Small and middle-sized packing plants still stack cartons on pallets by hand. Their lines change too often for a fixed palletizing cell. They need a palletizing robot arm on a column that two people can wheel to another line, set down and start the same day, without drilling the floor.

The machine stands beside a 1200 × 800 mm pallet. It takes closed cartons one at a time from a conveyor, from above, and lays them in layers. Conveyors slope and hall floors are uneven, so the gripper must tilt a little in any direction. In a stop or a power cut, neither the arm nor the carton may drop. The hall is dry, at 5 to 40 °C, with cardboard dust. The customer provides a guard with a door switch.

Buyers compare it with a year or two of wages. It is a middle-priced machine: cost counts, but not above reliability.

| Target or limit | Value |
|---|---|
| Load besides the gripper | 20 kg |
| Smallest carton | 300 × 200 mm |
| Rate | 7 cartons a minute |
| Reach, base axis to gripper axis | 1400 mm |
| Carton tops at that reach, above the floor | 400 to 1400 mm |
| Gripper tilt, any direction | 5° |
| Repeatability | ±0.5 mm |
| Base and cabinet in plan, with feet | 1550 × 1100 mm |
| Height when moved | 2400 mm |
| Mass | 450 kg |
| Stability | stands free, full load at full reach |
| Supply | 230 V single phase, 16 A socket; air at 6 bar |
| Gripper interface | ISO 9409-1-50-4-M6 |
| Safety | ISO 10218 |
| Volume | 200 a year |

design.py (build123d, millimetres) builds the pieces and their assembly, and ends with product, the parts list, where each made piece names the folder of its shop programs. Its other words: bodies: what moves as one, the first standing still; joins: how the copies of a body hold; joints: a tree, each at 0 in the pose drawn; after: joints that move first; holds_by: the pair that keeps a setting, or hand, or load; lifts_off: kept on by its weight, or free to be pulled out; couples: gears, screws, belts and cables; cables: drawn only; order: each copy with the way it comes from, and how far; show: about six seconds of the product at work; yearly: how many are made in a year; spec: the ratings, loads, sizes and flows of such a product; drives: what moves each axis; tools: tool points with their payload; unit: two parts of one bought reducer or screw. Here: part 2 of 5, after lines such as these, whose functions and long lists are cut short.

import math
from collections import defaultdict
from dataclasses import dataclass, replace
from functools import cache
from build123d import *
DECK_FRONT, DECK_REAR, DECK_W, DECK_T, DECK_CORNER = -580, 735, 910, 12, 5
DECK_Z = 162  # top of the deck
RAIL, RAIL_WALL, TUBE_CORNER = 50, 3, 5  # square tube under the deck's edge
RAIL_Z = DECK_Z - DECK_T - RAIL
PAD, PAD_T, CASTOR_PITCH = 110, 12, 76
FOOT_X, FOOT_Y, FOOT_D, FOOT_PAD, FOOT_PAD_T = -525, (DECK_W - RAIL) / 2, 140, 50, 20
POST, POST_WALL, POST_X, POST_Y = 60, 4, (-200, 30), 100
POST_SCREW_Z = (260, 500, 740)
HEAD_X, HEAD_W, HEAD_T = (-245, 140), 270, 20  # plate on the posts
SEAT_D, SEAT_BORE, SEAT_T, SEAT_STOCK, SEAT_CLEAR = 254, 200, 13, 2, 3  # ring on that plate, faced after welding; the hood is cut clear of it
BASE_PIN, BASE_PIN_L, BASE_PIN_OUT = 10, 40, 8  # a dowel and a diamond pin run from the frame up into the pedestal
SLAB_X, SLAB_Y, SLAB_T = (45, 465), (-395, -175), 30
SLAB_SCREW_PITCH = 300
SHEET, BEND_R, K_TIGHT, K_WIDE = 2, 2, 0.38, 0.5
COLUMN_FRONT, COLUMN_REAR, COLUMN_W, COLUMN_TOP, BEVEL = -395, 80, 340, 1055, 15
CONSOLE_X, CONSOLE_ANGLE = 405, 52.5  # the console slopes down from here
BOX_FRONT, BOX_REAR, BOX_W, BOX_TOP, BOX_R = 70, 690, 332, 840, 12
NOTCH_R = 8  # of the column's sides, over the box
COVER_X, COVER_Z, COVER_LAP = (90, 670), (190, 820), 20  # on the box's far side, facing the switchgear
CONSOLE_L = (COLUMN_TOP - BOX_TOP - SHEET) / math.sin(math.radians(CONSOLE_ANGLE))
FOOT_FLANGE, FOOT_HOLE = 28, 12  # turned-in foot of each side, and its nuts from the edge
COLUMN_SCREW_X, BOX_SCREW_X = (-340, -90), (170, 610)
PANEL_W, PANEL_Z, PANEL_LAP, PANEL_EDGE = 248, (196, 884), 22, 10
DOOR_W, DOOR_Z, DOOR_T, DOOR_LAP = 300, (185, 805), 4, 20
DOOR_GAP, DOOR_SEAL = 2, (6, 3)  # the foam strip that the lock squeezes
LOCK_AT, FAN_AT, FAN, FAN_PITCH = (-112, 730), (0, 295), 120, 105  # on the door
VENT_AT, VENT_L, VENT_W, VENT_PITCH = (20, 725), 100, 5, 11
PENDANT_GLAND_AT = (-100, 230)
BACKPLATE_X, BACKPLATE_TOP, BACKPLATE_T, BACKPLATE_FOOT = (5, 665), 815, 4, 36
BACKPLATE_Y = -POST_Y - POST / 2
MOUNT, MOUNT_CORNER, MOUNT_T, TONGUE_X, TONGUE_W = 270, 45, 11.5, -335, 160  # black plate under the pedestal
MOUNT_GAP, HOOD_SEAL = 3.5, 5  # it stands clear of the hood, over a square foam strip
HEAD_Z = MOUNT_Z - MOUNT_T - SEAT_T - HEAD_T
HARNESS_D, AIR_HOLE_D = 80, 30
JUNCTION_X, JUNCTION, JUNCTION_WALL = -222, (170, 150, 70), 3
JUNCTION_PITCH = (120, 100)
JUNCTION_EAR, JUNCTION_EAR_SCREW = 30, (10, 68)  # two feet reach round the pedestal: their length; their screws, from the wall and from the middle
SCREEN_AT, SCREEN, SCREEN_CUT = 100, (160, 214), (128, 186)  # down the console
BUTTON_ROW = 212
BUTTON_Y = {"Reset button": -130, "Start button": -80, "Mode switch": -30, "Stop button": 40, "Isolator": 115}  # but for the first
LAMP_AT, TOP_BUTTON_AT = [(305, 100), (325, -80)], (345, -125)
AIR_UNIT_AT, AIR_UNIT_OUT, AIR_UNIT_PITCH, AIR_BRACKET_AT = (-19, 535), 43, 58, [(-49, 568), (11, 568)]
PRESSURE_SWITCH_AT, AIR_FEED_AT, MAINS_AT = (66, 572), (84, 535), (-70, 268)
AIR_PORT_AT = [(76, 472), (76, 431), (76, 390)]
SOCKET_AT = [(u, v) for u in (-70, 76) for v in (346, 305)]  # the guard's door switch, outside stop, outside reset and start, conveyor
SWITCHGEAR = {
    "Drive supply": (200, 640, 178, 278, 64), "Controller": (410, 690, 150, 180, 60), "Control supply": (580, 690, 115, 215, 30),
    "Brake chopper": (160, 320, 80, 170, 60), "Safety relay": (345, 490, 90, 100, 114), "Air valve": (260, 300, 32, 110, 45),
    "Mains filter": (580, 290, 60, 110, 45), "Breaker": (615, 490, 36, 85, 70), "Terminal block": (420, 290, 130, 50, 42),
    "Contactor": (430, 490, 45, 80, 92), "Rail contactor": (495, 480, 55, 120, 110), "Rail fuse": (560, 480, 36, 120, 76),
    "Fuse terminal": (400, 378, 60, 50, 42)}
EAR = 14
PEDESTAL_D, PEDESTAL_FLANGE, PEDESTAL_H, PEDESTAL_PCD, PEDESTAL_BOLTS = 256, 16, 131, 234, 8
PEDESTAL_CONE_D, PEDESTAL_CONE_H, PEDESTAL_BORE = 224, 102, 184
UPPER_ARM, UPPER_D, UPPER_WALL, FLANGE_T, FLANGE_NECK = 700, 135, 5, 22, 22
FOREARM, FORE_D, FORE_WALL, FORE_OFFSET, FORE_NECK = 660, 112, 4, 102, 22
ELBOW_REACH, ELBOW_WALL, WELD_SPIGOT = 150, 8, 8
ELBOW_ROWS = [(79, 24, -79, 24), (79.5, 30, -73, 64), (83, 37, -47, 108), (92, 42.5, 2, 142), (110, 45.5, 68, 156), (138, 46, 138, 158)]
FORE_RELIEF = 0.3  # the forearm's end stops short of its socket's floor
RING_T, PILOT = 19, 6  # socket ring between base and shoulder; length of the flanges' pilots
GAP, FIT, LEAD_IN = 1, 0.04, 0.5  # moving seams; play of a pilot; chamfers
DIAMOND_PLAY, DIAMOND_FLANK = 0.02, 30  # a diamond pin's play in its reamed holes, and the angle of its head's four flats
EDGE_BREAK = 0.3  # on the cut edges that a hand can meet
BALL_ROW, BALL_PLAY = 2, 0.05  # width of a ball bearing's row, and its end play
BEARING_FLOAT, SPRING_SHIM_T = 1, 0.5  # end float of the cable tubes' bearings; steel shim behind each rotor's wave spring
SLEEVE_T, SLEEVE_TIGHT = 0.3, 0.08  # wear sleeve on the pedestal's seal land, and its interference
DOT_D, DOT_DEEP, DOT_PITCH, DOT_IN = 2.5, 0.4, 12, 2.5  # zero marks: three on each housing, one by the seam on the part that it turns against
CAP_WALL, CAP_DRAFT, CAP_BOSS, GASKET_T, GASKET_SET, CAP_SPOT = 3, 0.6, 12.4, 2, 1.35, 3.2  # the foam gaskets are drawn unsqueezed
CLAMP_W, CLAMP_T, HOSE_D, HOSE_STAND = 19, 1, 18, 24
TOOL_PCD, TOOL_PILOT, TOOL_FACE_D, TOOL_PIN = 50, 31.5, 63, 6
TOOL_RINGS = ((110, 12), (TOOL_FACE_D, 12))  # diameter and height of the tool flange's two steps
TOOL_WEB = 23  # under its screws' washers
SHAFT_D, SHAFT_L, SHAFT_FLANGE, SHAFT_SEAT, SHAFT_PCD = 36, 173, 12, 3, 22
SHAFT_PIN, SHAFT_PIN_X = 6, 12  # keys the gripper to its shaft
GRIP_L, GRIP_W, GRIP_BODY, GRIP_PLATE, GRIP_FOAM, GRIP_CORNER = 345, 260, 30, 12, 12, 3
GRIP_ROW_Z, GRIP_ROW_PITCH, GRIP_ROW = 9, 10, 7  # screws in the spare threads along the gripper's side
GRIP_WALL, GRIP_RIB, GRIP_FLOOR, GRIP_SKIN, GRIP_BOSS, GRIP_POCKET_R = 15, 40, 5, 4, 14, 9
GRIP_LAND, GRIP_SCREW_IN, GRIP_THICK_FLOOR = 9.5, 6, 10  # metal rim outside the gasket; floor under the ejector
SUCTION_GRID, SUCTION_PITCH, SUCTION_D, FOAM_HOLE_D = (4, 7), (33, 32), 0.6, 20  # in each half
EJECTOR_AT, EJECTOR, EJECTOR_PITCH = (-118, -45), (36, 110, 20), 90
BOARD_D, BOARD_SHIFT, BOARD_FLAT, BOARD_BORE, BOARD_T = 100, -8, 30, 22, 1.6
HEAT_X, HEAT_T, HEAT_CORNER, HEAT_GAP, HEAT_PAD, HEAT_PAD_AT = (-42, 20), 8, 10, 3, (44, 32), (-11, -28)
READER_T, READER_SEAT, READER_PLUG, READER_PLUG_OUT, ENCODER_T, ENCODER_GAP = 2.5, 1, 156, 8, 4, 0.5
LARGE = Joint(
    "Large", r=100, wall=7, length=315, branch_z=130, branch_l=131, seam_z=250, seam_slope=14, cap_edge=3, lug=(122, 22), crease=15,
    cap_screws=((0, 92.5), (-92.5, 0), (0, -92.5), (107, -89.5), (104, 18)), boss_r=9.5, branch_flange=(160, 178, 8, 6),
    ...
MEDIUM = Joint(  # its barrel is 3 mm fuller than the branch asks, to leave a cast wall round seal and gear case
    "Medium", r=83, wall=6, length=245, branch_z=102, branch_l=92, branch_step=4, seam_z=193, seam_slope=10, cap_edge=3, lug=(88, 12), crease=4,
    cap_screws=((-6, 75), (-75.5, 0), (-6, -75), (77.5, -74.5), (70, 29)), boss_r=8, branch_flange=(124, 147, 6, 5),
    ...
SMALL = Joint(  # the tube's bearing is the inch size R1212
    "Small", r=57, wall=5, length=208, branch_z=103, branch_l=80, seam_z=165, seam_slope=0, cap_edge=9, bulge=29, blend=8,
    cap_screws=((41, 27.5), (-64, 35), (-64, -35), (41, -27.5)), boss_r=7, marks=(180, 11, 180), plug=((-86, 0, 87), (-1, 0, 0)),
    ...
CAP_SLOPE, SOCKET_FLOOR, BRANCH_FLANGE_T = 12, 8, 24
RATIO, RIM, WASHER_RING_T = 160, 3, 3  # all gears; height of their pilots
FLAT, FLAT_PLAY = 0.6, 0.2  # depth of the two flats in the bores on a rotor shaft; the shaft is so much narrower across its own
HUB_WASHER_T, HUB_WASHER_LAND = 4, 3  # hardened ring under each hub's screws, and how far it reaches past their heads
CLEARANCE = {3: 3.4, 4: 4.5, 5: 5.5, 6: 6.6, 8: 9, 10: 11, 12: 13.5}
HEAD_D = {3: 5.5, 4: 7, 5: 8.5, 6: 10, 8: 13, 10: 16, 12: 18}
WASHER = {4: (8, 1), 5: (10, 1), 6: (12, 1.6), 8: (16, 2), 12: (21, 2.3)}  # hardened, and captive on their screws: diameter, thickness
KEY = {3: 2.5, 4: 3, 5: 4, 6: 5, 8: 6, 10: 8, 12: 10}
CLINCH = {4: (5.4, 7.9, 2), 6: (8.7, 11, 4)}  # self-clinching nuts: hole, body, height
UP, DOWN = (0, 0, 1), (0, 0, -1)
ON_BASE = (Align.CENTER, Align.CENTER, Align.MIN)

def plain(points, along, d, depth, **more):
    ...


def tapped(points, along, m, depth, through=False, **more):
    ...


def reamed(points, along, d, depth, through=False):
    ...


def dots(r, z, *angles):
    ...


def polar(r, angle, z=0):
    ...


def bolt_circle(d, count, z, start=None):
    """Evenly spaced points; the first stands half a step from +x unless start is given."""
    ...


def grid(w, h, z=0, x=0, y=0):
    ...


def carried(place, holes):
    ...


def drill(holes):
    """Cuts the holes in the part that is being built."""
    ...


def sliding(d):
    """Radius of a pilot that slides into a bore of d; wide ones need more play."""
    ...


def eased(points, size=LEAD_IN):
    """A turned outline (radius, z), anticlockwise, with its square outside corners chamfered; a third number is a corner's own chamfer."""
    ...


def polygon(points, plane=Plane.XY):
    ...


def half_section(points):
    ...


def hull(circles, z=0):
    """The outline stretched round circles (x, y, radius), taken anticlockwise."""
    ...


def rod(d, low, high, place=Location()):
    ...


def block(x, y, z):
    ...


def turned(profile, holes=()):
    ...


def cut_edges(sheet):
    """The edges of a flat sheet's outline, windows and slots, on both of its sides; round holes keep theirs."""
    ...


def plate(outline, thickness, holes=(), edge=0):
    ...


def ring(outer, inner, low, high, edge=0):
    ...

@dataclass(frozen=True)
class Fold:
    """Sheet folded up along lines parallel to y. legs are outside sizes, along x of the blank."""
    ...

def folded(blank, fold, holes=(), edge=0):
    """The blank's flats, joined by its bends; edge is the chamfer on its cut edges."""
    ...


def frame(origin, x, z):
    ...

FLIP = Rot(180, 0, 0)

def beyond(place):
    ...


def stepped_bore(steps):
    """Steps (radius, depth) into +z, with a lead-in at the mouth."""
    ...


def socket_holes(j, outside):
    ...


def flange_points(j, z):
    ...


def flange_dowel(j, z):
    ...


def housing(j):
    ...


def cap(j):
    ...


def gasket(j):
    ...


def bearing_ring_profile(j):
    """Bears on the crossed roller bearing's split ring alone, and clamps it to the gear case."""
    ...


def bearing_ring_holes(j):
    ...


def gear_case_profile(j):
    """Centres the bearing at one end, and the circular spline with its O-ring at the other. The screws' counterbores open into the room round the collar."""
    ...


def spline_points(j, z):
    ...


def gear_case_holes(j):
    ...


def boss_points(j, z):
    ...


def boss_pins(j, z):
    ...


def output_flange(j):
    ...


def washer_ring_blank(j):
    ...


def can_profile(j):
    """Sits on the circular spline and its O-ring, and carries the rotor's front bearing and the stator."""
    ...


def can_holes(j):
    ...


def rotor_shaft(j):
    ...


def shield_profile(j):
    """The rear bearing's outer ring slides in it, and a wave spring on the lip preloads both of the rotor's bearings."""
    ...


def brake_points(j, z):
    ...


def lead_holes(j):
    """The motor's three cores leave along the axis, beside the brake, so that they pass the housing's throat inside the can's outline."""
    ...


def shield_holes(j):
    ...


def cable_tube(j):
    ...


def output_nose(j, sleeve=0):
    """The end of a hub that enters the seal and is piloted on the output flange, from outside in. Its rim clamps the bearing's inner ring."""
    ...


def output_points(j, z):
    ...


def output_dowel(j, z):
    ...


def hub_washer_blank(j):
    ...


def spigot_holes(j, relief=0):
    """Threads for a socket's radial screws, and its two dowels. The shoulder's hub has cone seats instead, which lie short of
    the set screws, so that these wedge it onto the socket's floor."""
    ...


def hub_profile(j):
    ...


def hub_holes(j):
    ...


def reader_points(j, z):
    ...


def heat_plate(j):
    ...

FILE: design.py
def make_medium_hub_washer():
    return plate(hub_washer_blank(MEDIUM), HUB_WASHER_T)


def make_small_housing():
    return housing(SMALL)


def make_small_cap():
    return cap(SMALL)


def make_small_gasket():
    return gasket(SMALL)


def make_small_bearing_ring():
    return turned(bearing_ring_profile(SMALL), bearing_ring_holes(SMALL))


def make_small_gear_case():
    return turned(gear_case_profile(SMALL), gear_case_holes(SMALL))


def make_small_output_flange():
    return output_flange(SMALL)


def make_small_washer_ring():
    return plate(washer_ring_blank(SMALL), WASHER_RING_T)


def make_small_motor_can():
    return turned(can_profile(SMALL), can_holes(SMALL))


def make_small_rotor_shaft():
    return rotor_shaft(SMALL)


def make_small_end_shield():
    return turned(shield_profile(SMALL), shield_holes(SMALL))


def make_small_cable_tube():
    return cable_tube(SMALL)


def make_small_heat_plate():
    return heat_plate(SMALL)


def make_small_hub():
    return turned(hub_profile(SMALL), hub_holes(SMALL))


def make_small_hub_washer():
    return plate(hub_washer_blank(SMALL), HUB_WASHER_T)


# ================================================================ links
PEDESTAL_BASE = -GAP - PEDESTAL_H  # the pedestal is drawn about the seam of the base joint


PEDESTAL_SPOT = (104, 2)  # seat of the hub washer, milled in the cast ceiling


def pedestal_hollow():
    """Cored, and left as cast."""
    ceiling, bore = LARGE.out_z - LARGE.web - PEDESTAL_SPOT[1], PEDESTAL_BORE / 2
    return [(bore - 30, ceiling), (bore - 4, ceiling - 22), (bore, PEDESTAL_BASE, 0)]


def pedestal_profile():
    j, base, hollow = LARGE, PEDESTAL_BASE, pedestal_hollow()
    return eased([(PEDESTAL_D / 2, base), (PEDESTAL_D / 2, base + PEDESTAL_FLANGE, 2), (PEDESTAL_CONE_D / 2, base + PEDESTAL_FLANGE),
                  (j.r, base + PEDESTAL_CONE_H), (j.r, -GAP), (j.seal[0] / 2 - SLEEVE_T, -GAP), *output_nose(j, SLEEVE_T),
                  (j.tube[1] / 2, hollow[0][1], 0), *hollow])


def pedestal_points(z):
    return bolt_circle(PEDESTAL_PCD, PEDESTAL_BOLTS, z, 0)


def pedestal_dowels(z, turn=0):
    return bolt_circle(PEDESTAL_PCD, 2, z, 180 / PEDESTAL_BOLTS + turn)


def pedestal_bolt_holes():
    """The bolt heads sit on their washers in notches at the foot of the cone."""
    return plain(pedestal_points(PEDESTAL_BASE + PEDESTAL_CONE_H), DOWN, CLEARANCE[12], PEDESTAL_CONE_H, seat=(WASHER[12][0] + 0.5, PEDESTAL_CONE_H - PEDESTAL_FLANGE + 1))


def pedestal_holes():
    j, web = LARGE, LARGE.web + PEDESTAL_SPOT[1]
    return (pedestal_bolt_holes() + reamed(pedestal_dowels(PEDESTAL_BASE), UP, BASE_PIN, BASE_PIN_OUT + 2) + dots(j.r, -GAP - DOT_IN, j.marks[0])
            + plain(output_points(j, j.out_z), DOWN, CLEARANCE[j.output[2]], web) + reamed(output_dowel(j, j.out_z), DOWN, j.output[4], web, True))


def make_pedestal():
    d, deep = PEDESTAL_SPOT
    with BuildPart() as part:
        revolve(half_section(pedestal_profile()), Axis.Z)
        with Locations((0, 0, pedestal_hollow()[0][1])):
            Cylinder(d / 2, deep, align=ON_BASE, mode=Mode.SUBTRACT)
        drill(pedestal_holes())
    return part.part


RING_SOCKET = Pos(0, 0, RING_T) * Rot(0, 0, 15) * FLIP


def socket_ring_profile():
    j = LARGE
    pilot, socket, floor = sliding(j.branch_flange[0]), j.socket[0] / 2, RING_T - j.socket[1]
    return eased([(socket - j.socket[2], -PILOT), (pilot, -PILOT), (pilot, 0), (j.branch_r, 0, 1), (j.branch_r, RING_T), (socket, RING_T),
                  (socket, floor), (socket - j.socket[2], floor)])


def socket_ring_screw_holes():
    return plain(flange_points(LARGE, RING_T), DOWN, CLEARANCE[8], RING_T, seat=(14, 10))


def socket_ring_holes():
    return socket_ring_screw_holes() + reamed(flange_dowel(LARGE, RING_T), DOWN, LARGE.branch_flange[3], RING_T, True) + carried(RING_SOCKET, socket_holes(LARGE, 2 * LARGE.branch_r))


def make_socket_ring():
    return turned(socket_ring_profile(), socket_ring_holes())


def flange_profile(j):
    """A weld-neck flange of the upper arm, piloted in the branch of that joint."""
    pilot, neck, spigot = sliding(j.branch_flange[0]), FLANGE_T + FLANGE_NECK, UPPER_D / 2 - UPPER_WALL - 0.2
    bore = spigot - 5
    return eased([(bore, -PILOT), (pilot, -PILOT), (pilot, 0), (j.branch_r, 0), (j.branch_r, FLANGE_T, 1), (UPPER_D / 2, FLANGE_T), (UPPER_D / 2, neck, 0),
                  (spigot, neck), (spigot, neck + WELD_SPIGOT), (bore, neck + WELD_SPIGOT)])


def flange_screw_holes(j):
    m = j.branch_flange[2]
    sunk = 4 * (j is LARGE)  # the lower flange's heads are half sunk
    return plain(flange_points(j, FLANGE_T), DOWN, CLEARANCE[m], FLANGE_T, seat=(14, sunk) if sunk else (0, 0))


def flange_holes(j):
    return flange_screw_holes(j) + reamed(flange_dowel(j, 0), UP, j.branch_flange[3], 9)


def make_shoulder_flange():
    return turned(flange_profile(LARGE), flange_holes(LARGE))


def make_elbow_flange():
    return turned(flange_profile(MEDIUM), flange_holes(MEDIUM))


UPPER_SPAN = UPPER_ARM - LARGE.branch_l - MEDIUM.branch_l
UPPER_TUBE = (FLANGE_T + FLANGE_NECK, UPPER_SPAN - FLANGE_T - FLANGE_NECK)
FORE_TUBE = (ELBOW_REACH, FOREARM - SMALL.branch_l - FORE_NECK)
FORE_SPIGOT_D = FORE_D - 2 * FORE_WALL - 0.4


def make_upper_arm_tube():
    return turned(ring(UPPER_D, UPPER_D - 2 * UPPER_WALL, *UPPER_TUBE))


def make_forearm_tube():
    return turned(ring(FORE_D, FORE_D - 2 * FORE_WALL, *FORE_TUBE))


FORE_AXIS = frame((0, 0, FORE_OFFSET), (0, 0, 1), (1, 0, 0))  # along the forearm, in the elbow's coordinates


def elbow_sweep(insets):
    """The elbow's bend, lofted through round sections; each is drawn in by its inset."""
    sections = []
    for (x0, z0, x1, z1), inset in zip(ELBOW_ROWS, insets):
        inside, outside = Vector(x0, 0, z0), Vector(x1, 0, z1)
        across = (inside - outside).normalized()
        sections.append(Wire.make_circle((inside - outside).length / 2 - inset, Plane((inside + outside) / 2, x_dir=across, z_dir=across.cross(Vector(0, 1, 0)))))
    return Solid.make_loft(sections)


def elbow_skin(stock=0):
    with BuildPart() as skin:
        add(elbow_sweep([0] * len(ELBOW_ROWS)))
        add(rod(2 * MEDIUM.branch_r, -stock, ELBOW_ROWS[0][1]))
        add(rod(FORE_D, ELBOW_ROWS[-1][0], ELBOW_REACH + (stock and WELD_SPIGOT + stock), FORE_AXIS))
    return skin.part


def elbow_room():
    d, depth, rim = MEDIUM.socket[:3]
    bore = FORE_SPIGOT_D - 12
    with BuildPart() as room:
        add(elbow_sweep([ELBOW_WALL] * (len(ELBOW_ROWS) - 1) + [(FORE_D - bore) / 2]))
        add(beyond(Pos(0, 0, depth + SOCKET_FLOOR) * FLIP), mode=Mode.SUBTRACT)
        add(rod(d - 2 * rim, -12, depth + SOCKET_FLOOR + 2))
        add(rod(bore, ELBOW_ROWS[-1][0], ELBOW_REACH + WELD_SPIGOT + 12, FORE_AXIS))
    return room.part


def elbow_holes():
    return socket_holes(MEDIUM, 2 * MEDIUM.branch_r)


@cache
def make_forearm_elbow():
    with BuildPart() as part:
        add(elbow_skin())
        add(rod(FORE_SPIGOT_D, ELBOW_REACH, ELBOW_REACH + WELD_SPIGOT, FORE_AXIS))
        add(elbow_room(), mode=Mode.SUBTRACT)
        revolve(stepped_bore([(MEDIUM.socket[0] / 2, MEDIUM.socket[1])]), Axis.Z, mode=Mode.SUBTRACT)
        drill(elbow_holes())
    return part.part


def forearm_end_profile():
    """Welded to the tube, it plugs into the first wrist housing, and seats on its shoulder alone."""
    j = SMALL
    spigot, bore, end, neck = sliding(j.socket[0]), j.socket[0] / 2 - j.socket[2], FORE_RELIEF - GAP - j.socket[1], FORE_NECK - GAP
    return eased([(bore, end), (spigot, end, 1), (spigot, -GAP), (FORE_D / 2, -GAP), (FORE_D / 2, neck, 0), (FORE_SPIGOT_D / 2, neck),
                  (FORE_SPIGOT_D / 2, neck + WELD_SPIGOT), (FORE_SPIGOT_D / 2 - 5, neck + WELD_SPIGOT), (FORE_SPIGOT_D / 2 - 5, 14), (bore, 4)])


def forearm_end_holes():
    return spigot_holes(SMALL, FORE_RELIEF)


def make_forearm_end():
    return turned(forearm_end_profile(), forearm_end_holes())


# ================================================================ tool
TOOL_FACE = -GAP - sum(h for _, h in TOOL_RINGS)


def tool_flange_profile():
    j = SMALL
    (upper, high), (lower, _) = TOOL_RINGS
    return eased([(TOOL_PILOT / 2, TOOL_FACE), (lower / 2, TOOL_FACE), (lower / 2, -GAP - high), (upper / 2, -GAP - high, 1), (upper / 2, -GAP),
                  (j.seal[0] / 2, -GAP), *output_nose(j), (j.tube[1] / 2, TOOL_FACE + 6), (TOOL_PILOT / 2, TOOL_FACE + 6)])


def tool_flange_screw_holes():
    depth = SMALL.out_z - TOOL_FACE
    return plain(output_points(SMALL, TOOL_FACE), UP, CLEARANCE[5], depth, seat=(WASHER[5][0] + 0.5, depth - TOOL_WEB))


def tool_points(z):
    return bolt_circle(TOOL_PCD, 4, z, 0)


def tool_flange_holes():
    return (tool_flange_screw_holes() + reamed(output_dowel(SMALL, SMALL.out_z), DOWN, SMALL.output[4], 8) + dots(TOOL_RINGS[0][0] / 2, -GAP - DOT_IN, SMALL.marks[0])
            + tapped(tool_points(TOOL_FACE), UP, 6, 15) + reamed([polar(TOOL_PCD / 2, 45, TOOL_FACE)], UP, TOOL_PIN, 8))


def make_tool_flange():
    return turned(tool_flange_profile(), tool_flange_holes())


def tool_shaft_profile():
    end, pilot, r = -SHAFT_L - SHAFT_SEAT, sliding(TOOL_PILOT), sliding(SHAFT_D)
    return eased([(0, end), (r, end), (r, -SHAFT_FLANGE), (TOOL_FACE_D / 2, -SHAFT_FLANGE, 1), (TOOL_FACE_D / 2, 0), (pilot, 0), (pilot, 5), (0, 5)])


def tool_shaft_screw_holes():
    return plain(tool_points(-SHAFT_FLANGE), UP, CLEARANCE[6], SHAFT_FLANGE)


def tool_shaft_holes():
    return (tool_shaft_screw_holes() + reamed([polar(TOOL_PCD / 2, 45, 0)], DOWN, TOOL_PIN, SHAFT_FLANGE, True)
            + tapped(bolt_circle(SHAFT_PCD, 4, -SHAFT_L - SHAFT_SEAT), UP, 6, 17) + reamed([(SHAFT_PIN_X, 0, -SHAFT_L - SHAFT_SEAT)], UP, SHAFT_PIN, 8))


def make_tool_shaft():
    return turned(tool_shaft_profile(), tool_shaft_holes())


# The gripper's two vacuum chambers lie either side of a rib; its z runs down from the top face
CHAMBER = ((GRIP_L - GRIP_RIB) / 2 - GRIP_WALL, GRIP_W - 2 * GRIP_WALL)
CHAMBER_X = (GRIP_RIB + CHAMBER[0]) / 2
CROSS_WAY, CROSS_WAY_Y = (GRIP_RIB + 40, 30), 70  # links the chambers
DEEP_W = -EJECTOR_AT[0] - 10 - GRIP_RIB / 2  # the floor stays thick under the ejector, so that its threads are blind
RECESS = (GRIP_L - 2 * GRIP_LAND, GRIP_W - 2 * GRIP_LAND)  # the gasket lies in it, and the rims meet metal to metal
# Middle, size and floor of the body's pockets
GRIP_POCKETS = [((0, CROSS_WAY_Y), CROSS_WAY, GRIP_BOSS), ((CHAMBER_X, 0), CHAMBER, GRIP_FLOOR), ((-CHAMBER_X, 0), CHAMBER, GRIP_THICK_FLOOR),
                ((-(GRIP_RIB + DEEP_W) / 2, 0), (DEEP_W, CHAMBER[1]), GRIP_FLOOR)]


def chambers(z):
    with BuildSketch(Plane.XY.offset(z)) as sketch:
        with GridLocations(2 * CHAMBER_X, 0, 2, 1):
            RectangleRounded(*CHAMBER, GRIP_POCKET_R)
    return sketch.sketch


def grip_outline():
    with BuildSketch() as sketch:
        RectangleRounded(GRIP_L, GRIP_W, GRIP_CORNER)
    return sketch.sketch


def grip_screw_points(z):
    x, y = GRIP_L / 2 - GRIP_SCREW_IN, GRIP_W / 2 - GRIP_SCREW_IN
    return [Vector(x * i / 2, y * k, z) for i in range(-2, 3) for k in (-1, 0, 1) if k or abs(i) == 2]


def suction_points(z):
    (columns, rows), (dx, dy) = SUCTION_GRID, SUCTION_PITCH
    return [Vector(side * CHAMBER_X + (i - (columns - 1) / 2) * dx, (k - (rows - 1) / 2) * dy, z) for side in (-1, 1) for i in range(columns) for k in range(rows)]


def ejector_points(z):
    return [Vector(EJECTOR_AT[0], EJECTOR_AT[1] + side * EJECTOR_PITCH / 2, z) for side in (-1, 1)]


def grip_shaft_holes():
    """In the rib, shut off from the chambers by the gasket."""
    return plain(bolt_circle(SHAFT_PCD, 4, GRIP_BODY), DOWN, CLEARANCE[6], GRIP_BODY - SHAFT_SEAT, seat=(10.5, GRIP_BODY - GRIP_BOSS))


def grip_screw_holes():
    """From above, so that plate and foam come off as one."""
    return plain(grip_screw_points(0), UP, CLEARANCE[4], GRIP_BODY, seat=(7.5, 6), sink=7.5 + 2 * EDGE_BREAK)


def grip_row_holes():
    """The first two straddle one of the plate's screws."""
    first = (GRIP_SCREW_IN - GRIP_L / 2 + GRIP_ROW_PITCH) / 2
    return tapped([(first - k * GRIP_ROW_PITCH, GRIP_W / 2, GRIP_ROW_Z) for k in range(GRIP_ROW)], (0, -1, 0), 4, 7.5)


def gripper_body_holes():
    return (grip_shaft_holes() + grip_screw_holes() + grip_row_holes() + reamed([(SHAFT_PIN_X, 0, SHAFT_SEAT)], UP, SHAFT_PIN, 9)
            + tapped(ejector_points(0), UP, 4, 6) + plain([(*EJECTOR_AT, 0)], UP, 10, GRIP_THICK_FLOOR))


def make_gripper_body():
    with BuildPart() as part:
        extrude(grip_outline(), amount=GRIP_BODY)
        chamfer(cut_edges(part), EDGE_BREAK)
        for middle, size, floor in GRIP_POCKETS:
            with BuildSketch(Plane.XY.offset(floor)), Locations(middle):
                RectangleRounded(*size, GRIP_POCKET_R)
            extrude(amount=GRIP_BODY, mode=Mode.SUBTRACT)
        revolve(stepped_bore([(SHAFT_D / 2, SHAFT_SEAT)]), Axis.Z, mode=Mode.SUBTRACT)
        drill(gripper_body_holes())
    return part.part


def suction_plate_holes():
    """Narrow holes limit the leak to 2 l/min each where no carton covers them."""
    return tapped(grip_screw_points(0), UP, 4, 7.5) + plain(suction_points(GRIP_PLATE), DOWN, SUCTION_D, GRIP_SKIN)


def make_suction_plate():
    with BuildPart() as part:
        extrude(grip_outline(), amount=GRIP_PLATE)
        with BuildSketch():
            RectangleRounded(*RECESS, GRIP_POCKET_R)
        extrude(amount=GASKET_SET, mode=Mode.SUBTRACT)
        extrude(chambers(0), amount=GRIP_PLATE - GRIP_SKIN, mode=Mode.SUBTRACT)
        drill(suction_plate_holes())
    return part.part


def gripper_gasket_blank():
    with BuildSketch() as blank:
        RectangleRounded(RECESS[0] - 0.6, RECESS[1] - 0.6, GRIP_POCKET_R)
        add(chambers(0), mode=Mode.SUBTRACT)
    return blank.sketch


def make_gripper_gasket():
    return plate(gripper_gasket_blank(), GASKET_T)


def foam_blank():
    with BuildSketch() as blank:
        add(grip_outline())
        with Locations(*suction_points(0)):
            Circle(FOAM_HOLE_D / 2, mode=Mode.SUBTRACT)
    return blank.sketch


def make_foam_pad():
    return plate(foam_blank(), GRIP_FOAM)


# ================================================================ deck and load frame
def panel(x, y, corner, holes=(), windows=()):
    """A flat blank between the given x and y, with round holes (x, y, d) and windows (x, y, width, height, corner)."""
    with BuildSketch() as blank:
        with Locations((sum(x) / 2, sum(y) / 2)):
            RectangleRounded(x[1] - x[0], y[1] - y[0], corner)
        pierce(holes, windows)
    return blank.sketch


def pierce(holes=(), windows=()):
    """Cuts holes and windows in the blank that is being drawn."""
    for x, y, d in holes:
        add(Pos(x, y) * Face(Wire.make_circle(d / 2)), mode=Mode.SUBTRACT)
    for x, y, w, h, r in windows:
        window = Face.make_rect(w, h)
        add(Pos(x, y) * window.fillet_2d(r, window.vertices()), mode=Mode.SUBTRACT)


def about(size):
    return -size / 2, size / 2


def foot_screws():
    """Where column, control box, backplate and ballast slab are screwed to the deck from below."""
    inset = FOOT_FLANGE - FOOT_HOLE
    return {"column": [(x, side * (COLUMN_W / 2 - inset)) for x in COLUMN_SCREW_X for side in (-1, 1)],
            "box": [(x, side * (BOX_W / 2 - inset)) for x in BOX_SCREW_X for side in (-1, 1)],
            "backplate": [(x, BACKPLATE_Y - BACKPLATE_T + BACKPLATE_FOOT - FOOT_HOLE) for x in BOX_SCREW_X],
            "slab": [(sum(SLAB_X) / 2 + x, sum(SLAB_Y) / 2) for x in about(SLAB_SCREW_PITCH)]}


def deck_holes(what=("column", "box", "backplate", "slab")):
    return plain([(x, y, 0) for name in what for x, y in foot_screws()[name]], UP, 7, DECK_T)


def deck_blank():
    return panel((DECK_FRONT, DECK_REAR), about(DECK_W), DECK_CORNER)


def make_deck_plate():
    return plate(deck_blank(), DECK_T, deck_holes(), EDGE_BREAK)


def square_tube(side, wall, length, mitre=False, holes=()):
    """Along x about its middle; mitred ends shorten toward +y."""
    with BuildPart() as part:
        with BuildSketch(Plane.YZ):
            RectangleRounded(side, side, TUBE_CORNER)
            RectangleRounded(side - 2 * wall, side - 2 * wall, TUBE_CORNER - wall, mode=Mode.SUBTRACT)
        extrude(amount=length / 2 + side * mitre, both=True)
        for end in (-1, 1) * mitre:
            split(bisect_by=Plane((end * length / 2, 0, 0), z_dir=(end, 1, 0)), keep=Keep.BOTTOM)
        if holes:
            drill(holes)
    return part.part


DECK_MIDDLE = (DECK_FRONT + DECK_REAR) / 2
LONG_RAIL, END_RAIL, CROSS_RAIL = DECK_REAR - DECK_FRONT - RAIL, DECK_W - RAIL, DECK_W - 2 * RAIL
POST_L = HEAD_Z - DECK_Z


def long_rail_holes():
    """Room for a foot's stem; at both ends, so that both rails are alike."""
    return plain([(side * (DECK_MIDDLE - FOOT_X), 0, -RAIL / 2) for side in (-1, 1)], UP, 18, RAIL_WALL)


def make_long_rail():
    return square_tube(RAIL, RAIL_WALL, LONG_RAIL, True, long_rail_holes())


def make_end_rail():
    return square_tube(RAIL, RAIL_WALL, END_RAIL, True)


def make_cross_rail():
    return square_tube(RAIL, RAIL_WALL, CROSS_RAIL)


def post_holes():
    return tapped([(z - DECK_Z - POST_L / 2, POST / 2, 0) for z in POST_SCREW_Z], (0, -1, 0), 4, POST_WALL, True)


def make_post():
    return square_tube(POST, POST_WALL, POST_L, holes=post_holes())


def castor_pad_blank():
    return panel(about(PAD), about(PAD), DECK_CORNER)


def castor_pad_holes():
    return tapped(grid(CASTOR_PITCH, CASTOR_PITCH), UP, 8, PAD_T, True)


def make_castor_pad():
    return plate(castor_pad_blank(), PAD_T, castor_pad_holes())


def foot_pad_blank():
    return panel(about(FOOT_PAD), about(FOOT_PAD - 2 * TUBE_CORNER), DECK_CORNER)


def foot_pad_holes():
    return tapped([(0, 0, 0)], UP, 16, FOOT_PAD_T, True)


def make_foot_pad():
    return plate(foot_pad_blank(), FOOT_PAD_T, foot_pad_holes())


def cable_ways(harness):
    return [(0, 0, harness), (JUNCTION_X, 0, AIR_HOLE_D)]


def head_plate_blank():
    return panel((HEAD_X[0] - AIR_HOLE_D / 2, HEAD_X[1]), about(HEAD_W), 10, cable_ways(HARNESS_D))


def base_pin_holes(thickness):
    return reamed(pedestal_dowels(thickness, -90), DOWN, BASE_PIN, thickness, True)


def base_holes(thickness):
    """For the pedestal's bolts and dowels, in a piece that they pass."""
    return plain(pedestal_points(thickness), DOWN, CLEARANCE[12], thickness) + base_pin_holes(thickness)


def head_plate_holes():
    return tapped(pedestal_points(HEAD_T), DOWN, 12, HEAD_T, True) + base_pin_holes(HEAD_T)


def make_head_plate():
    return plate(head_plate_blank(), HEAD_T, head_plate_holes())


def seat_ring_blank():
    with BuildSketch() as blank:
        Circle(SEAT_D / 2)
        Circle(SEAT_BORE / 2, mode=Mode.SUBTRACT)
    return blank.sketch


def make_seat_ring():
    return plate(seat_ring_blank(), SEAT_T, base_holes(SEAT_T))


def slab_blank():
    return panel(SLAB_X, SLAB_Y, 3)


def slab_holes():
    return tapped([(x, y, 0) for x, y in foot_screws()["slab"]], UP, 6, 12)


def make_ballast_slab():
    return plate(slab_blank(), SLAB_T, slab_holes(), EDGE_BREAK)


def mounting_plate_blank():
    with BuildSketch() as blank:
        add(panel(about(MOUNT), about(MOUNT), MOUNT_CORNER))
        add(panel((TONGUE_X, 0), about(TONGUE_W), 8))
        fillet(blank.vertices().filter_by_position(Axis.Y, *about(TONGUE_W + 1)).filter_by_position(Axis.X, -MOUNT / 2 - 1, 0), 8)
        pierce(cable_ways(32.4))
    return blank.sketch


def junction_points(z, x=0):
    """Four screws in the junction box's floor, and one in each foot."""
    out, across = JUNCTION_EAR_SCREW
    return grid(*JUNCTION_PITCH, z, x) + [Vector(x + JUNCTION[0] / 2 + out, y, z) for y in about(2 * across)]


def mounting_plate_holes():
    return base_holes(MOUNT_T) + tapped(junction_points(MOUNT_T, JUNCTION_X), DOWN, 4, MOUNT_T, True)


def make_mounting_plate():
    return plate(mounting_plate_blank(), MOUNT_T, mounting_plate_holes(), EDGE_BREAK)


# ================================================================ cabinet
COLUMN_SIDE = Fold((FOOT_FLANGE, COLUMN_TOP - BEVEL - DECK_Z, BEVEL * math.sqrt(2)), (90, 45))
HOOD = Fold((COLUMN_TOP - DECK_Z, CONSOLE_X - COLUMN_FRONT, CONSOLE_L), (90, CONSOLE_ANGLE))
BOX_SIDE = Fold((FOOT_FLANGE, BOX_TOP - DECK_Z), (90,))
BOX_WRAP = Fold((BOX_TOP - DECK_Z, BOX_REAR - BOX_FRONT), (90,), r=BOX_R, k=K_WIDE)
BACKPLATE = Fold((BACKPLATE_FOOT, BACKPLATE_TOP - DECK_Z), (90,), BACKPLATE_T, BACKPLATE_T)
HOOD_PLACE = frame((COLUMN_FRONT, 0, DECK_Z), (0, 0, 1), (1, 0, 0))
PANEL_PLACE = frame((COLUMN_FRONT, 0, 0), (0, -1, 0), (-1, 0, 0))
DOOR_PLACE = frame((BOX_REAR + DOOR_GAP, 0, 0), (0, 1, 0), (1, 0, 0))

CONSOLE_PLACE = Pos(CONSOLE_X, 0, COLUMN_TOP) * Rot(0, CONSOLE_ANGLE, 0)
COVER_PLACE = frame((0, BOX_W / 2 + SHEET, 0), (1, 0, 0), (0, -1, 0))
BACKPLATE_FACE = frame((0, BACKPLATE_Y, 0), (-1, 0, 0), (0, 1, 0))
BACKPLATE_PLACE = frame((0, BACKPLATE_Y - BACKPLATE_T + BACKPLATE_FOOT, DECK_Z), (0, -1, 0), UP)


def side_place(width, side):
    return frame((0, side * (width / 2 - FOOT_FLANGE), DECK_Z), (0, side, 0), UP)


def console_x(z):
    return CONSOLE_X + (COLUMN_TOP - z) / math.tan(math.radians(CONSOLE_ANGLE))


def column_side_blank(side):
    def height(z):
        return COLUMN_SIDE.x(1, z - DECK_Z)
    (_, foot), (low, high), end = COLUMN_SIDE.zone(0), COLUMN_SIDE.zone(1), COLUMN_SIDE.x(2, COLUMN_SIDE.legs[2])
    knee, toe = console_x(COLUMN_TOP - BEVEL), COLUMN_FRONT + SHEET + 1
    points = [(0, toe), (foot + 3, toe), (foot + 3, COLUMN_FRONT), (end, COLUMN_FRONT), (end, CONSOLE_X), (high, knee), (low, knee),
              (height(BOX_TOP), console_x(BOX_TOP)), (height(BOX_TOP), COLUMN_REAR), (foot + 3, COLUMN_REAR), (foot + 3, BOX_FRONT - 2), (0, BOX_FRONT - 2)]
    with BuildSketch() as blank:
        add(polygon([(u, -side * x) for u, x in points]))
        fillet(blank.vertices().sort_by_distance((height(BOX_TOP), -side * COLUMN_REAR, 0))[0], NOTCH_R)
        pierce([(FOOT_HOLE, -side * x, CLINCH[6][0]) for x in COLUMN_SCREW_X])
    return blank.sketch


def make_near_column_side():
    return folded(column_side_blank(-1), COLUMN_SIDE, edge=EDGE_BREAK)


def make_far_column_side():
    return folded(column_side_blank(1), COLUMN_SIDE, edge=EDGE_BREAK)


def panel_screw_points(z=0):
    low, high = PANEL_Z[0] + PANEL_EDGE, PANEL_Z[1] - PANEL_EDGE
    return [Vector(u, v, z) for u in about(PANEL_W - 2 * PANEL_EDGE) for v in (low, (low + high) / 2, high)]


def screen_points(z):
    return grid(SCREEN[0] - 12, SCREEN[1] - 12, z, SCREEN_AT)


def hood_blank():
    """Front, top and console in one strip, drawn in at the top for the bevels. The arm's seat passes through it without touching."""
    def top(x):
        return HOOD.x(1, x - COLUMN_FRONT)
    wide, narrow = COLUMN_W / 2 - SHEET, COLUMN_W / 2 - BEVEL - 1.5
    drop = (BEVEL + 3) / math.sin(math.radians(CONSOLE_ANGLE))
    edge = [(0, wide), (COLUMN_TOP - BEVEL - DECK_Z - 3, wide), (HOOD.zone(0)[0], narrow), (HOOD.x(2, 4), narrow), (HOOD.x(2, drop), wide), (HOOD.x(2, CONSOLE_L), wide)]
    with BuildSketch() as blank:
        add(polygon([(u, -v) for u, v in edge] + edge[::-1]))
        pierce([(top(0), 0, SEAT_D + 2 * SEAT_CLEAR), (top(JUNCTION_X), 0, AIR_HOLE_D + 2 * SEAT_CLEAR)]
               + [(p.Y - DECK_Z, p.X, CLINCH[4][0]) for p in panel_screw_points()] + [(HOOD.x(2, p.X), p.Y, CLINCH[4][0]) for p in screen_points(0)]
               + [(top(x), -y, 22.4) for x, y in LAMP_AT] + [(top(TOP_BUTTON_AT[0]), -TOP_BUTTON_AT[1], 16.4)]
               + [(HOOD.x(2, BUTTON_ROW), -y, 22.4) for y in BUTTON_Y.values()],
               [(sum(PANEL_Z) / 2 - DECK_Z, 0, PANEL_Z[1] - PANEL_Z[0] - 2 * PANEL_LAP, PANEL_W - 2 * PANEL_LAP, 6), (HOOD.x(2, SCREEN_AT), 0, *SCREEN_CUT, 2)])
    return blank.sketch


def make_hood():
    return folded(hood_blank(), HOOD, edge=EDGE_BREAK)


def cover_points(z):
    xs, zs = ((low + COVER_LAP / 2, (low + high) / 2, high - COVER_LAP / 2) for low, high in (COVER_X, COVER_Z))
    return [Vector(u, v, z) for u in xs for v in zs if (u, v) != (xs[1], zs[1])]


def side_cover_blank():
    return panel(COVER_X, COVER_Z, 6, [(p.X, p.Y, 5) for p in cover_points(0)])


def make_side_cover():
    return plate(side_cover_blank(), SHEET, edge=EDGE_BREAK)


def box_side_blank(side):
    """The far side has a window, through which a straight driver reaches every terminal and ear screw."""
    with BuildSketch() as blank:
        toe, foot, top = BOX_REAR - SHEET - 1, BOX_SIDE.zone(0)[1] + 3, BOX_SIDE.x(1, BOX_SIDE.legs[1])
        add(polygon([(u, -side * x) for u, x in [(0, BOX_FRONT), (top, BOX_FRONT), (top, BOX_REAR), (foot, BOX_REAR), (foot, toe), (0, toe)]]))
        fillet(blank.vertices().sort_by_distance((top, -side * BOX_REAR, 0))[0], BOX_R + SHEET)
        pierce([(FOOT_HOLE, -side * x, CLINCH[6][0]) for x in BOX_SCREW_X])
        if side > 0:
            window = (BOX_SIDE.x(1, sum(COVER_Z) / 2 - DECK_Z), -sum(COVER_X) / 2, *(high - low - 2 * COVER_LAP for low, high in (COVER_Z, COVER_X)), 8)
            pierce([(BOX_SIDE.x(1, p.Y - DECK_Z), -p.X, CLINCH[4][0]) for p in cover_points(0)], [window])
    return blank.sketch


def make_near_box_side():
    return folded(box_side_blank(-1), BOX_SIDE, edge=EDGE_BREAK)


def make_far_box_side():
    return folded(box_side_blank(1), BOX_SIDE, edge=EDGE_BREAK)


def box_wrap_blank():
    """Rear wall, with the doorway, and top."""
    doorway = (sum(DOOR_Z) / 2 - DECK_Z, 0, DOOR_Z[1] - DOOR_Z[0] - 2 * DOOR_LAP, DOOR_W - 2 * DOOR_LAP, 8)
    return panel((0, BOX_WRAP.x(1, BOX_WRAP.legs[1])), about(BOX_W - 2 * SHEET), 0.5, windows=[doorway])


def make_box_wrap():
    return folded(box_wrap_blank(), BOX_WRAP, edge=EDGE_BREAK)


def door_blank():
    """With slots for the fan and for the warm air."""
    slots = [(x, z + k * VENT_PITCH, VENT_L - 10 * (abs(k) == 4), VENT_W, 2) for (x, z), rows in ((FAN_AT, 4), (VENT_AT, 4)) for k in range(-rows, rows + 1)]
    return panel(about(DOOR_W), DOOR_Z, 6, [(*LOCK_AT, 22.4), (*PENDANT_GLAND_AT, 16.4)], slots)


def door_holes():
    return tapped(grid(FAN_PITCH, FAN_PITCH, 0, *FAN_AT), UP, 4, DOOR_T, True)


def make_door():
    return plate(door_blank(), DOOR_T, door_holes(), EDGE_BREAK)


def service_panel_blank():
    ports = [(*p, 16.4) for p in (*AIR_PORT_AT, *SOCKET_AT, AIR_FEED_AT, PRESSURE_SWITCH_AT)]
    return panel(about(PANEL_W), PANEL_Z, 4, [(p.X, p.Y, 5) for p in panel_screw_points()] + ports + [(*MAINS_AT, 25.4)]
                 + [(*p, CLINCH[4][0]) for p in AIR_BRACKET_AT])


def make_service_panel():
    return plate(service_panel_blank(), SHEET, edge=EDGE_BREAK)


def gear_places():
    """Each unit on the backplate, and where it stands."""
    return [(name, Pos(-x, z)) for name, (x, z, *_) in SWITCHGEAR.items()]


def ear_points(name, z):
    w, h = SWITCHGEAR[name][2:4]
    return grid(w - 20, h + EAR, z) if w > 140 else [Vector(0, v, z) for v in about(h + EAR)]


def backplate_blank():
    holes = [(FOOT_HOLE, x, CLINCH[6][0]) for x in BOX_SCREW_X] + [(BACKPLATE.x(1, z - DECK_Z), POST_X[1], 5.5) for z in POST_SCREW_Z]
    foot, top, toe = BACKPLATE.zone(0)[1] + 12, BACKPLATE.x(1, BACKPLATE.legs[1]), POST_X[1] + POST / 2 + 12
    with BuildSketch() as blank:
        add(polygon([(0, toe), (foot, toe), (foot, BACKPLATE_X[0]), (top, BACKPLATE_X[0]), (top, BACKPLATE_X[1]), (0, BACKPLATE_X[1])]))
        fillet(blank.vertices(), 3)
        pierce(holes)
    return blank.sketch


def backplate_holes():
    holes = [h for name, place in gear_places() for h in carried(place, tapped(ear_points(name, 0), DOWN, 4, BACKPLATE_T, True))]
    return carried(BACKPLATE_PLACE.inverse() * BACKPLATE_FACE, holes)


def make_backplate():
    return folded(backplate_blank(), BACKPLATE, backplate_holes())


# ================================================================ bought parts
def hexagon(across, low, high):
    return Solid.extrude(polygon([polar(across / math.sqrt(3), 60 * k, low) for k in range(6)]), (0, 0, high - low))


def make_screw(standard, m, length):
    r, tip = m / 2, [(0, -length), (m / 2 - 0.4, -length), (m / 2, 0.4 - length)]
    head = {"ISO4762": [(r, 0), (HEAD_D[m] / 2, 0), (HEAD_D[m] / 2, 0.9 * m), (HEAD_D[m] / 2 - 0.1 * m, m)],
            "ISO7380": [(r, 0), (0.95 * m, 0), (0.95 * m, 0.1 * m), (0.8 * m, 0.35 * m), (0.45 * m, 0.55 * m)],
            "ISO10642": [(r, -0.62 * m), (1.12 * m, 0)]}[standard]
    top = head[-1][1]
    with BuildPart() as part:
        revolve(half_section([*tip, *head, (0, top)]), Axis.Z)
        add(hexagon(KEY[m] * (1 if standard == "ISO4762" else 0.8), top - 0.45 * m, top), mode=Mode.SUBTRACT)
    return part.part


def make_washer_screw(m, length):
    """A cap screw with a captive washer, which bears on z = 0."""
    d, thick = WASHER[m]
    with BuildPart() as part:
        add([rod(d, 0, thick), Pos(0, 0, thick) * make_screw("ISO4762", m, length)])
    return part.part


def make_wave_spring(j):
    """Three waves, drawn at the fitted height."""
    d, bore, thick, high, _, _ = j.spring

    def edge(r):
        return Edge.make_spline([polar(r, a, (high - thick) / 2 * (1 + math.cos(math.radians(3 * a)))) for a in range(0, 360, 10)], periodic=True)
    with BuildPart() as part:
        extrude(Face.make_surface_from_curves(edge(bore / 2), edge(d / 2)), amount=thick, dir=UP)
    return part.part


def make_spring_shim(j):
    return turned(ring(j.bearing[1] - 0.2, j.bearing[1] - 10, 0, SPRING_SHIM_T))


def make_hood_seal():
    """Drawn unsqueezed"""
    window = SEAT_D + 2 * SEAT_CLEAR
    return turned(ring(window + 2 * HOOD_SEAL, window, 0, HOOD_SEAL))


def make_set_screw(m, length, tip):
    point = (m - tip) / 2
    with BuildPart() as part:
        revolve(half_section([(0, -length), (tip / 2, -length), (m / 2, point - length), (m / 2, 0), (0, 0)]), Axis.Z)
        add(hexagon(m / 2, -0.39 * length, 0), mode=Mode.SUBTRACT)
    return part.part


def make_o_ring(bore, cord):
    with BuildPart() as part:
        Torus((bore + cord) / 2, cord / 2)
    return part.part


def make_wear_sleeve():
    d, _, width = LARGE.seal
    return turned(ring(d, d - 2 * SLEEVE_T - SLEEVE_TIGHT, -GAP, width - GAP))


def make_dowel(d, length):
    return turned(eased([(0, 0), (d / 2, 0), (d / 2, length), (0, length)]))


def make_diamond_pin(d, length, shank):
    """Its head is relieved along x, and bears on two lands across it."""
    tip = 0.7 * d
    waist = tip * math.tan(math.radians(DIAMOND_FLANK))
    with BuildPart() as part:
        add(make_dowel(d - DIAMOND_PLAY, length))
        with BuildSketch(Plane.XY.offset(shank)):
            Circle(d)
            Polygon((waist, 0), (0, tip), (-waist, 0), (0, -tip), align=None, mode=Mode.SUBTRACT)
        extrude(amount=length - shank, mode=Mode.SUBTRACT)
    return part.part


def make_lock_nut(d, across, high):
    with BuildPart() as part:
        add(hexagon(across, 0, high))
        add(rod(d, 0, high), mode=Mode.SUBTRACT)
    return part.part


def make_clinch_nut(m):
    hole, body, high = CLINCH[m]
    return turned([(m / 2, -0.9), (hole / 2, -0.9), (hole / 2, 0), (body / 2, 0), (body / 2, high), (m / 2, high)])


def make_board_sleeve():
    return turned(ring(6, 3.2, 0, HEAT_GAP))


def make_board_grommet():
    """Lines the board's bore, where the harness twists."""
    r, length = BOARD_BORE / 2, BOARD_T + HEAT_GAP
    return turned(eased([(r - 1.5, -length), (r + 0.15, -length), (r + 0.15, 0), (r + 1.5, 0), (r + 1.5, 1.5), (r - 1.5, 1.5)]))


def make_heat_pad():
    """Drawn as squeezed from 4 mm."""
    return plate(panel(about(HEAT_PAD[0]), about(HEAT_PAD[1]), 4), HEAT_GAP)


def make_circular_spline(j):
    g = j.gear
    return turned(ring(g.d, 1.002 * g.pitch_d, j.spline_z, j.back_z, 0.8), plain(spline_points(j, j.spline_z), UP, CLEARANCE[g.thread], g.width))


def make_flexspline(j):
    g = j.gear
    r, t, boss, low = 0.4965 * g.pitch_d, g.wall, g.boss / 2, j.boss_z
    return turned([(g.bore / 2, low), (boss, low), (boss, low + t / 2), (r - 4 * t, low + t / 2), (r - t / 2, low + 4 * t), (r - t / 2, j.spline_z - t), (r, j.spline_z),
                   (r, j.back_z), (r - 1.5 * t, j.back_z), (r - 1.5 * t, low + 4.5 * t), (r - 4.5 * t, low + 1.5 * t), (boss, low + 1.5 * t), (boss, low + g.boss_t),
                   (g.bore / 2, low + g.boss_t)], plain(boss_points(j, low), UP, CLEARANCE[g.boss_screw[0]], g.boss_t) + plain(boss_pins(j, low), UP, g.boss_pins[0], g.boss_t))


def make_wave_generator(j):
    """The hollow kind, bored for the rotor shaft; the groove is the gap between its races."""
    r, balls, gap = 0.475 * j.gear.pitch_d, 0.41 * j.gear.pitch_d, 0.028 * j.gear.pitch_d
    return on_flats(j.nose_d, [(0, j.spline_z), (r, j.spline_z), (r, j.back_z), (balls + gap, j.back_z), (balls + gap, j.back_z - 3), (balls - gap, j.back_z - 3),
                               (balls - gap, j.back_z), (0, j.back_z)], j.spline_z, j.back_z)


def make_roller_ring(j, outer):
    bore, d, _, circle = j.roller
    return turned(ring(d, circle + 0.5, j.roller_z, j.roller_end, 0.6) if outer else ring(circle, bore, j.roller_z, j.roller_end, 0.6))


def make_tube_seal(j):
    """Keeps the gear's grease out of the gap between rotor shaft and cable tube."""
    case, tube, low, high = j.tube_seal[0] / 2, j.tube[0] / 2, j.spline_z, j.spline_z + j.tube_seal[1]
    return turned([(tube, low + 0.6), (tube + 1, low), (tube + 1.5, high - 1), (case - 1, high - 1), (case - 1, low), (case, low), (case, high), (tube + 0.8, high)])


def make_stator(j):
    d, stack, gap, _, _, slots, _ = j.motor
    with BuildPart() as part:
        add(turned(ring(2 * sliding(d), gap, j.stack_z, j.stack_end)))
        with Locations((0, 0, j.stack_z)), PolarLocations(gap / 2, slots):  # slot mouths
            Box(2.4, 1.2, stack, align=ON_BASE, mode=Mode.SUBTRACT)
    return part.part


def make_end_winding(j):
    d, _, gap, _, tall, _, _ = j.motor
    return turned(ring(d - 5.6, gap + 2.6, 0, tall, 1))


def make_lead_bush(j):
    hole = lead_holes(j)[0]
    return turned(ring(hole.d - FIT, j.wires[2] + 0.4, -hole.depth, 1))


def make_rotor(j):
    _, stack, gap, bore, _, _, poles = j.motor
    with BuildPart() as part:
        add(turned(ring(gap - 1.2, bore, j.stack_z - 2, j.stack_end + 2)))
        with Locations((0, 0, j.stack_z - 2)), PolarLocations(gap / 2 - 0.6, poles):  # between the magnets
            Box(4, 0.5, stack + 4, align=ON_BASE, mode=Mode.SUBTRACT)
    return part.part


def make_ball_ring(sizes, outer):
    bore, d, width = sizes
    low, high = (width - BALL_ROW) / 2, (width + BALL_ROW) / 2
    with BuildPart() as part:
        if outer:
            revolve(half_section(ring(d, bore + 4.1, 0, width, 0.3)), Axis.Z)
            revolve(half_section(ring(bore + 5.5, bore, low - BALL_PLAY / 2, high + BALL_PLAY / 2)), Axis.Z, mode=Mode.SUBTRACT)
        else:
            revolve(half_section(ring(bore + 3.8, bore, 0, width, 0.3)), Axis.Z)
            revolve(half_section(ring(bore + 5.2, bore + 1, low, high)), Axis.Z)
    return part.part


def brake_screw_holes(j):
    m = j.brake[2]
    return plain(brake_points(j, j.brake_end), DOWN, CLEARANCE[m], j.brake[1], seat=(HEAD_D[m] + 0.6, m + 1))


def make_brake_body(j):
    """Pressure plate, armature and coil body, with room for the disc between them."""
    r, hub, z, disc = j.brake[0] / 2, j.tail_d / 2 + 4.5, j.shield_end, j.brake[0] / 2 - 2 * j.brake[2] - 1.5
    return turned([(hub, z), (r, z), (r, z + 7), (r - 0.6, z + 7), (r - 0.6, z + 8), (r, z + 8), (r, j.brake_end - 1), (r - 1, j.brake_end), (hub, j.brake_end),
                   (hub, z + 7.2), (disc, z + 7.2), (disc, z + 2.8), (hub, z + 2.8)], brake_screw_holes(j))


def on_flats(d, profile, low, high):
    """A turned part whose bore has the rotor shaft's two flats."""
    across = d - 2 * FLAT
    with BuildPart() as part:
        revolve(half_section(profile), Axis.Z)
        add(rod(d, low, high) & block(about(across), about(2 * d), (low, high)), mode=Mode.SUBTRACT)
    return part.part


def make_brake_disc(j):
    hub, z, disc, end = j.tail_d / 2 + 4, j.shield_end, j.brake[0] / 2 - 2 * j.brake[2] - 2, j.disc_end
    return on_flats(j.tail_d, [(0, z + 1), (hub, z + 1), (hub, z + 3), (disc, z + 3), (disc, z + 7), (hub, z + 7), (hub, end), (0, end)], z, end)


def reader_holes(j):
    return plain(reader_points(j, 0), UP, 3.2, READER_T)


def make_encoder_reader(j):
    """Both rings run under it, the motor's round the output's; it passes over the tube's bearing."""
    with BuildPart() as part:
        revolve(half_section(ring(j.reader, round(j.tube_bearing[1]) + 1, 0, READER_T, 0.3)), Axis.Z)
        add(Rot(0, 0, READER_PLUG) * block((j.reader / 2 - 7, j.reader / 2 + READER_PLUG_OUT), about(10), (-4, 0)))  # socket, with the lead's plug
        drill(reader_holes(j))
    return part.part


def make_motor_encoder_ring(j):
    low, floor, inner, outer = j.disc_end - j.reader_z, j.shaft_end - j.reader_z, j.reader / 2 - 15, j.reader / 2 - 8
    return on_flats(j.tail_d, eased([(0, low), (outer, low), (outer, -ENCODER_GAP), (inner, -ENCODER_GAP), (inner, floor), (0, floor)], 0.3), low, floor)


def make_output_encoder_ring(j):
    """Lies between the tube's shoulder and its bearing."""
    low, bore, outer = j.shoulder_z - j.reader_z, (j.tube_bearing[0] + FIT) / 2, j.reader / 2 - 16
    return turned(eased([(bore, low, 0), (outer, low), (outer, -ENCODER_GAP), (bore + 1.5, -ENCODER_GAP), (bore + 1.5, READER_T), (bore, READER_T)], 0.3))


def make_lip_seal(j):
    shaft, case, width = j.seal[0] / 2, j.seal[1] / 2, j.seal[2]
    return turned([(shaft + 1.5, 0), (case, 0), (case, width), (case - 2, width), (case - 2, 2.5), (shaft + 3.5, 2.5), (shaft + 3, width - 2),
                   (shaft + 1, width - 2), (shaft, width - 4), (shaft + 1.5, width - 7)])


def make_vent():
    """A pressure vent with a side outlet."""
    outlet = frame((0, 0, 11), UP, (-1, 0, 0))
    with BuildPart() as part:
        add([rod(12, -CAP_WALL - 1, 0), hexagon(19, 0, 18), rod(10, 0, 42, outlet), rod(14, 30, 44, outlet)])
    return part.part


def make_band_clamp(d):
    """Band with its T-bolt; the conduit's holder stands on +x."""
    r = d / 2 + CLAMP_T
    bolt = frame((-r - 6, 0, 0), UP, (0, 1, 0))
    with BuildPart() as part:
        add(turned(ring(2 * r, d, *about(CLAMP_W))))
        add(block((-r - 1, -r + 3), about(2), about(CLAMP_W)), mode=Mode.SUBTRACT)
        for y in about(34):
            add(rod(12, *about(CLAMP_W), Pos(-r - 3.6, y)))
        add([rod(6, -20, 52, bolt), rod(9, 20, 32, bolt), bolt * hexagon(10, 32, 39)])
    return part.part


def make_conduit_holder(d):
    r, centre = d / 2 + CLAMP_T, d / 2 + HOSE_STAND
    with BuildPart() as part:
        add([block((r - 1, centre), about(14), about(12)), rod(HOSE_D + 9, *about(12), Pos(centre, 0))])
        add([rod(2 * r, *about(12)), rod(HOSE_D + 1, *about(12), Pos(centre, 0))], mode=Mode.SUBTRACT)
    return part.part


def ejector_holes():
    return plain([(0, v, EJECTOR[2]) for v in about(EJECTOR_PITCH)], DOWN, CLEARANCE[4], EJECTOR[2], seat=(7.6, 4.5))


def make_ejector():
    w, length, high = EJECTOR
    with BuildPart() as part:
        Box(w, length, high, align=ON_BASE)
        chamfer(part.edges().filter_by(Axis.Y).group_by(Axis.Z)[-1], 2)
        add(rod(14, length / 2, length / 2 + 30, frame((0, 0, high / 2), UP, (0, -1, 0))))  # silencer
        add([rod(10, 0, 12), rod(10, 8, high, Pos(-8, 28))], mode=Mode.SUBTRACT)  # suction port, air inlet
        drill(ejector_holes())
    return part.part


CASTOR_H, CASTOR_PLATE, CASTOR_TRAIL = RAIL_Z - PAD_T, 6, 24


def castor_holes():
    return plain(grid(CASTOR_PITCH, CASTOR_PITCH, CASTOR_H - CASTOR_PLATE), UP, CLEARANCE[8], CASTOR_PLATE)


def make_castor_frame():
    """Top plate, swivel and cast body; the wheel trails on -x, the pad stands on +x."""
    with BuildPart() as part:
        with BuildSketch(Plane.XY.offset(CASTOR_H)):
            RectangleRounded(95, 95, 9)
        extrude(amount=-CASTOR_PLATE)
        add(rod(66, 72, CASTOR_H - CASTOR_PLATE))
        extrude(hull([(CASTOR_TRAIL, 0, 30), (-30, 0, 26)], 16), amount=56, dir=UP)
        add([block((-70, -1), about(33), (0, 60)), block((2, 70), about(44), (43, 58)), rod(16.4, 0, 50, Pos(CASTOR_TRAIL, 0))], mode=Mode.SUBTRACT)
        drill(castor_holes())
    return part.part


def make_castor_wheel():
    with BuildPart() as part:
        add(rod(50, *about(33), frame((-31, 0, 28), UP, (0, 1, 0))))
        fillet(part.edges().filter_by(GeomType.CIRCLE), 3)
    return part.part


def make_castor_pad_foot():
    return turned([(0, 0), (29, 0), (29, 12), (26, 15), (8.2, 15), (8.2, 44), (0, 44)])


def make_castor_thumbwheel():
    with BuildPart() as part:
        add(rod(42, 44, 57))
        with Locations((0, 0, 44)), PolarLocations(23, 10):
            Cylinder(4.5, 13, align=ON_BASE, mode=Mode.SUBTRACT)
    return part.part


def make_levelling_foot():
    with BuildPart() as part:
        revolve(half_section([(0, 0), (FOOT_D / 2, 0), (FOOT_D / 2, 10), (FOOT_D / 2 - 8, 18), (22, 30), (8, 30), (8, RAIL_Z + 20), (0, RAIL_Z + 20)]), Axis.Z)
        add(hexagon(24, 30, 42))
    return part.part


# Parts that pass a panel and take a lock nut: thread, length behind the face, bore, and steps (diameter, height) in front
PANEL_PARTS = {
    "Air port": (16, 20, 8, [(21, 5), (16, 10)]),
    "Signal socket": (16, 16, 0, [(20, 4), (12, 14), (14, 12), (9, 8)]),
    "Mains connector": (25, 22, 0, [(38, 4), (30, 8), (36, 16), (27, 18), (18, 14)]),
    "Pressure switch": (16, 18, 0, []),
    "Signal lamp": (22, 44, 0, [(34, 8), (40, 10), (34, 6), (20, 4)]),
    "Top button": (16, 22, 0, [(20, 3), (14, 12)]),
    "Reset button": (22, 45, 0, [(29, 9), (22, 6)]),
    "Start button": (22, 45, 0, [(29, 9), (22, 6)]),
    "Mode switch": (22, 50, 0, [(29, 12), (20, 4)]),
    "Stop button": (22, 45, 0, [(30, 12), (20, 8), (40, 12)]),
    "Isolator": (22, 50, 0, [(48, 5), (30, 12)]),
    "Conduit gland": (25, 12, HOSE_D + 0.4, [(33, 7), (29, 16), (25, 8)]),
    "Harness gland": (32, 18, 21, [(40, 7), (36, 16), (30, 8)]),
    "Pendant gland": (16, 10, 8.4, [(22, 5), (19, 14)]),
    "Lock barrel": (22, 12, 12.2, [(28, 4)]),
}
LOCK_NUTS = {16: (20, 4), 22: (27, 5), 25: (32, 5), 32: (41, 6)}  # across flats, height
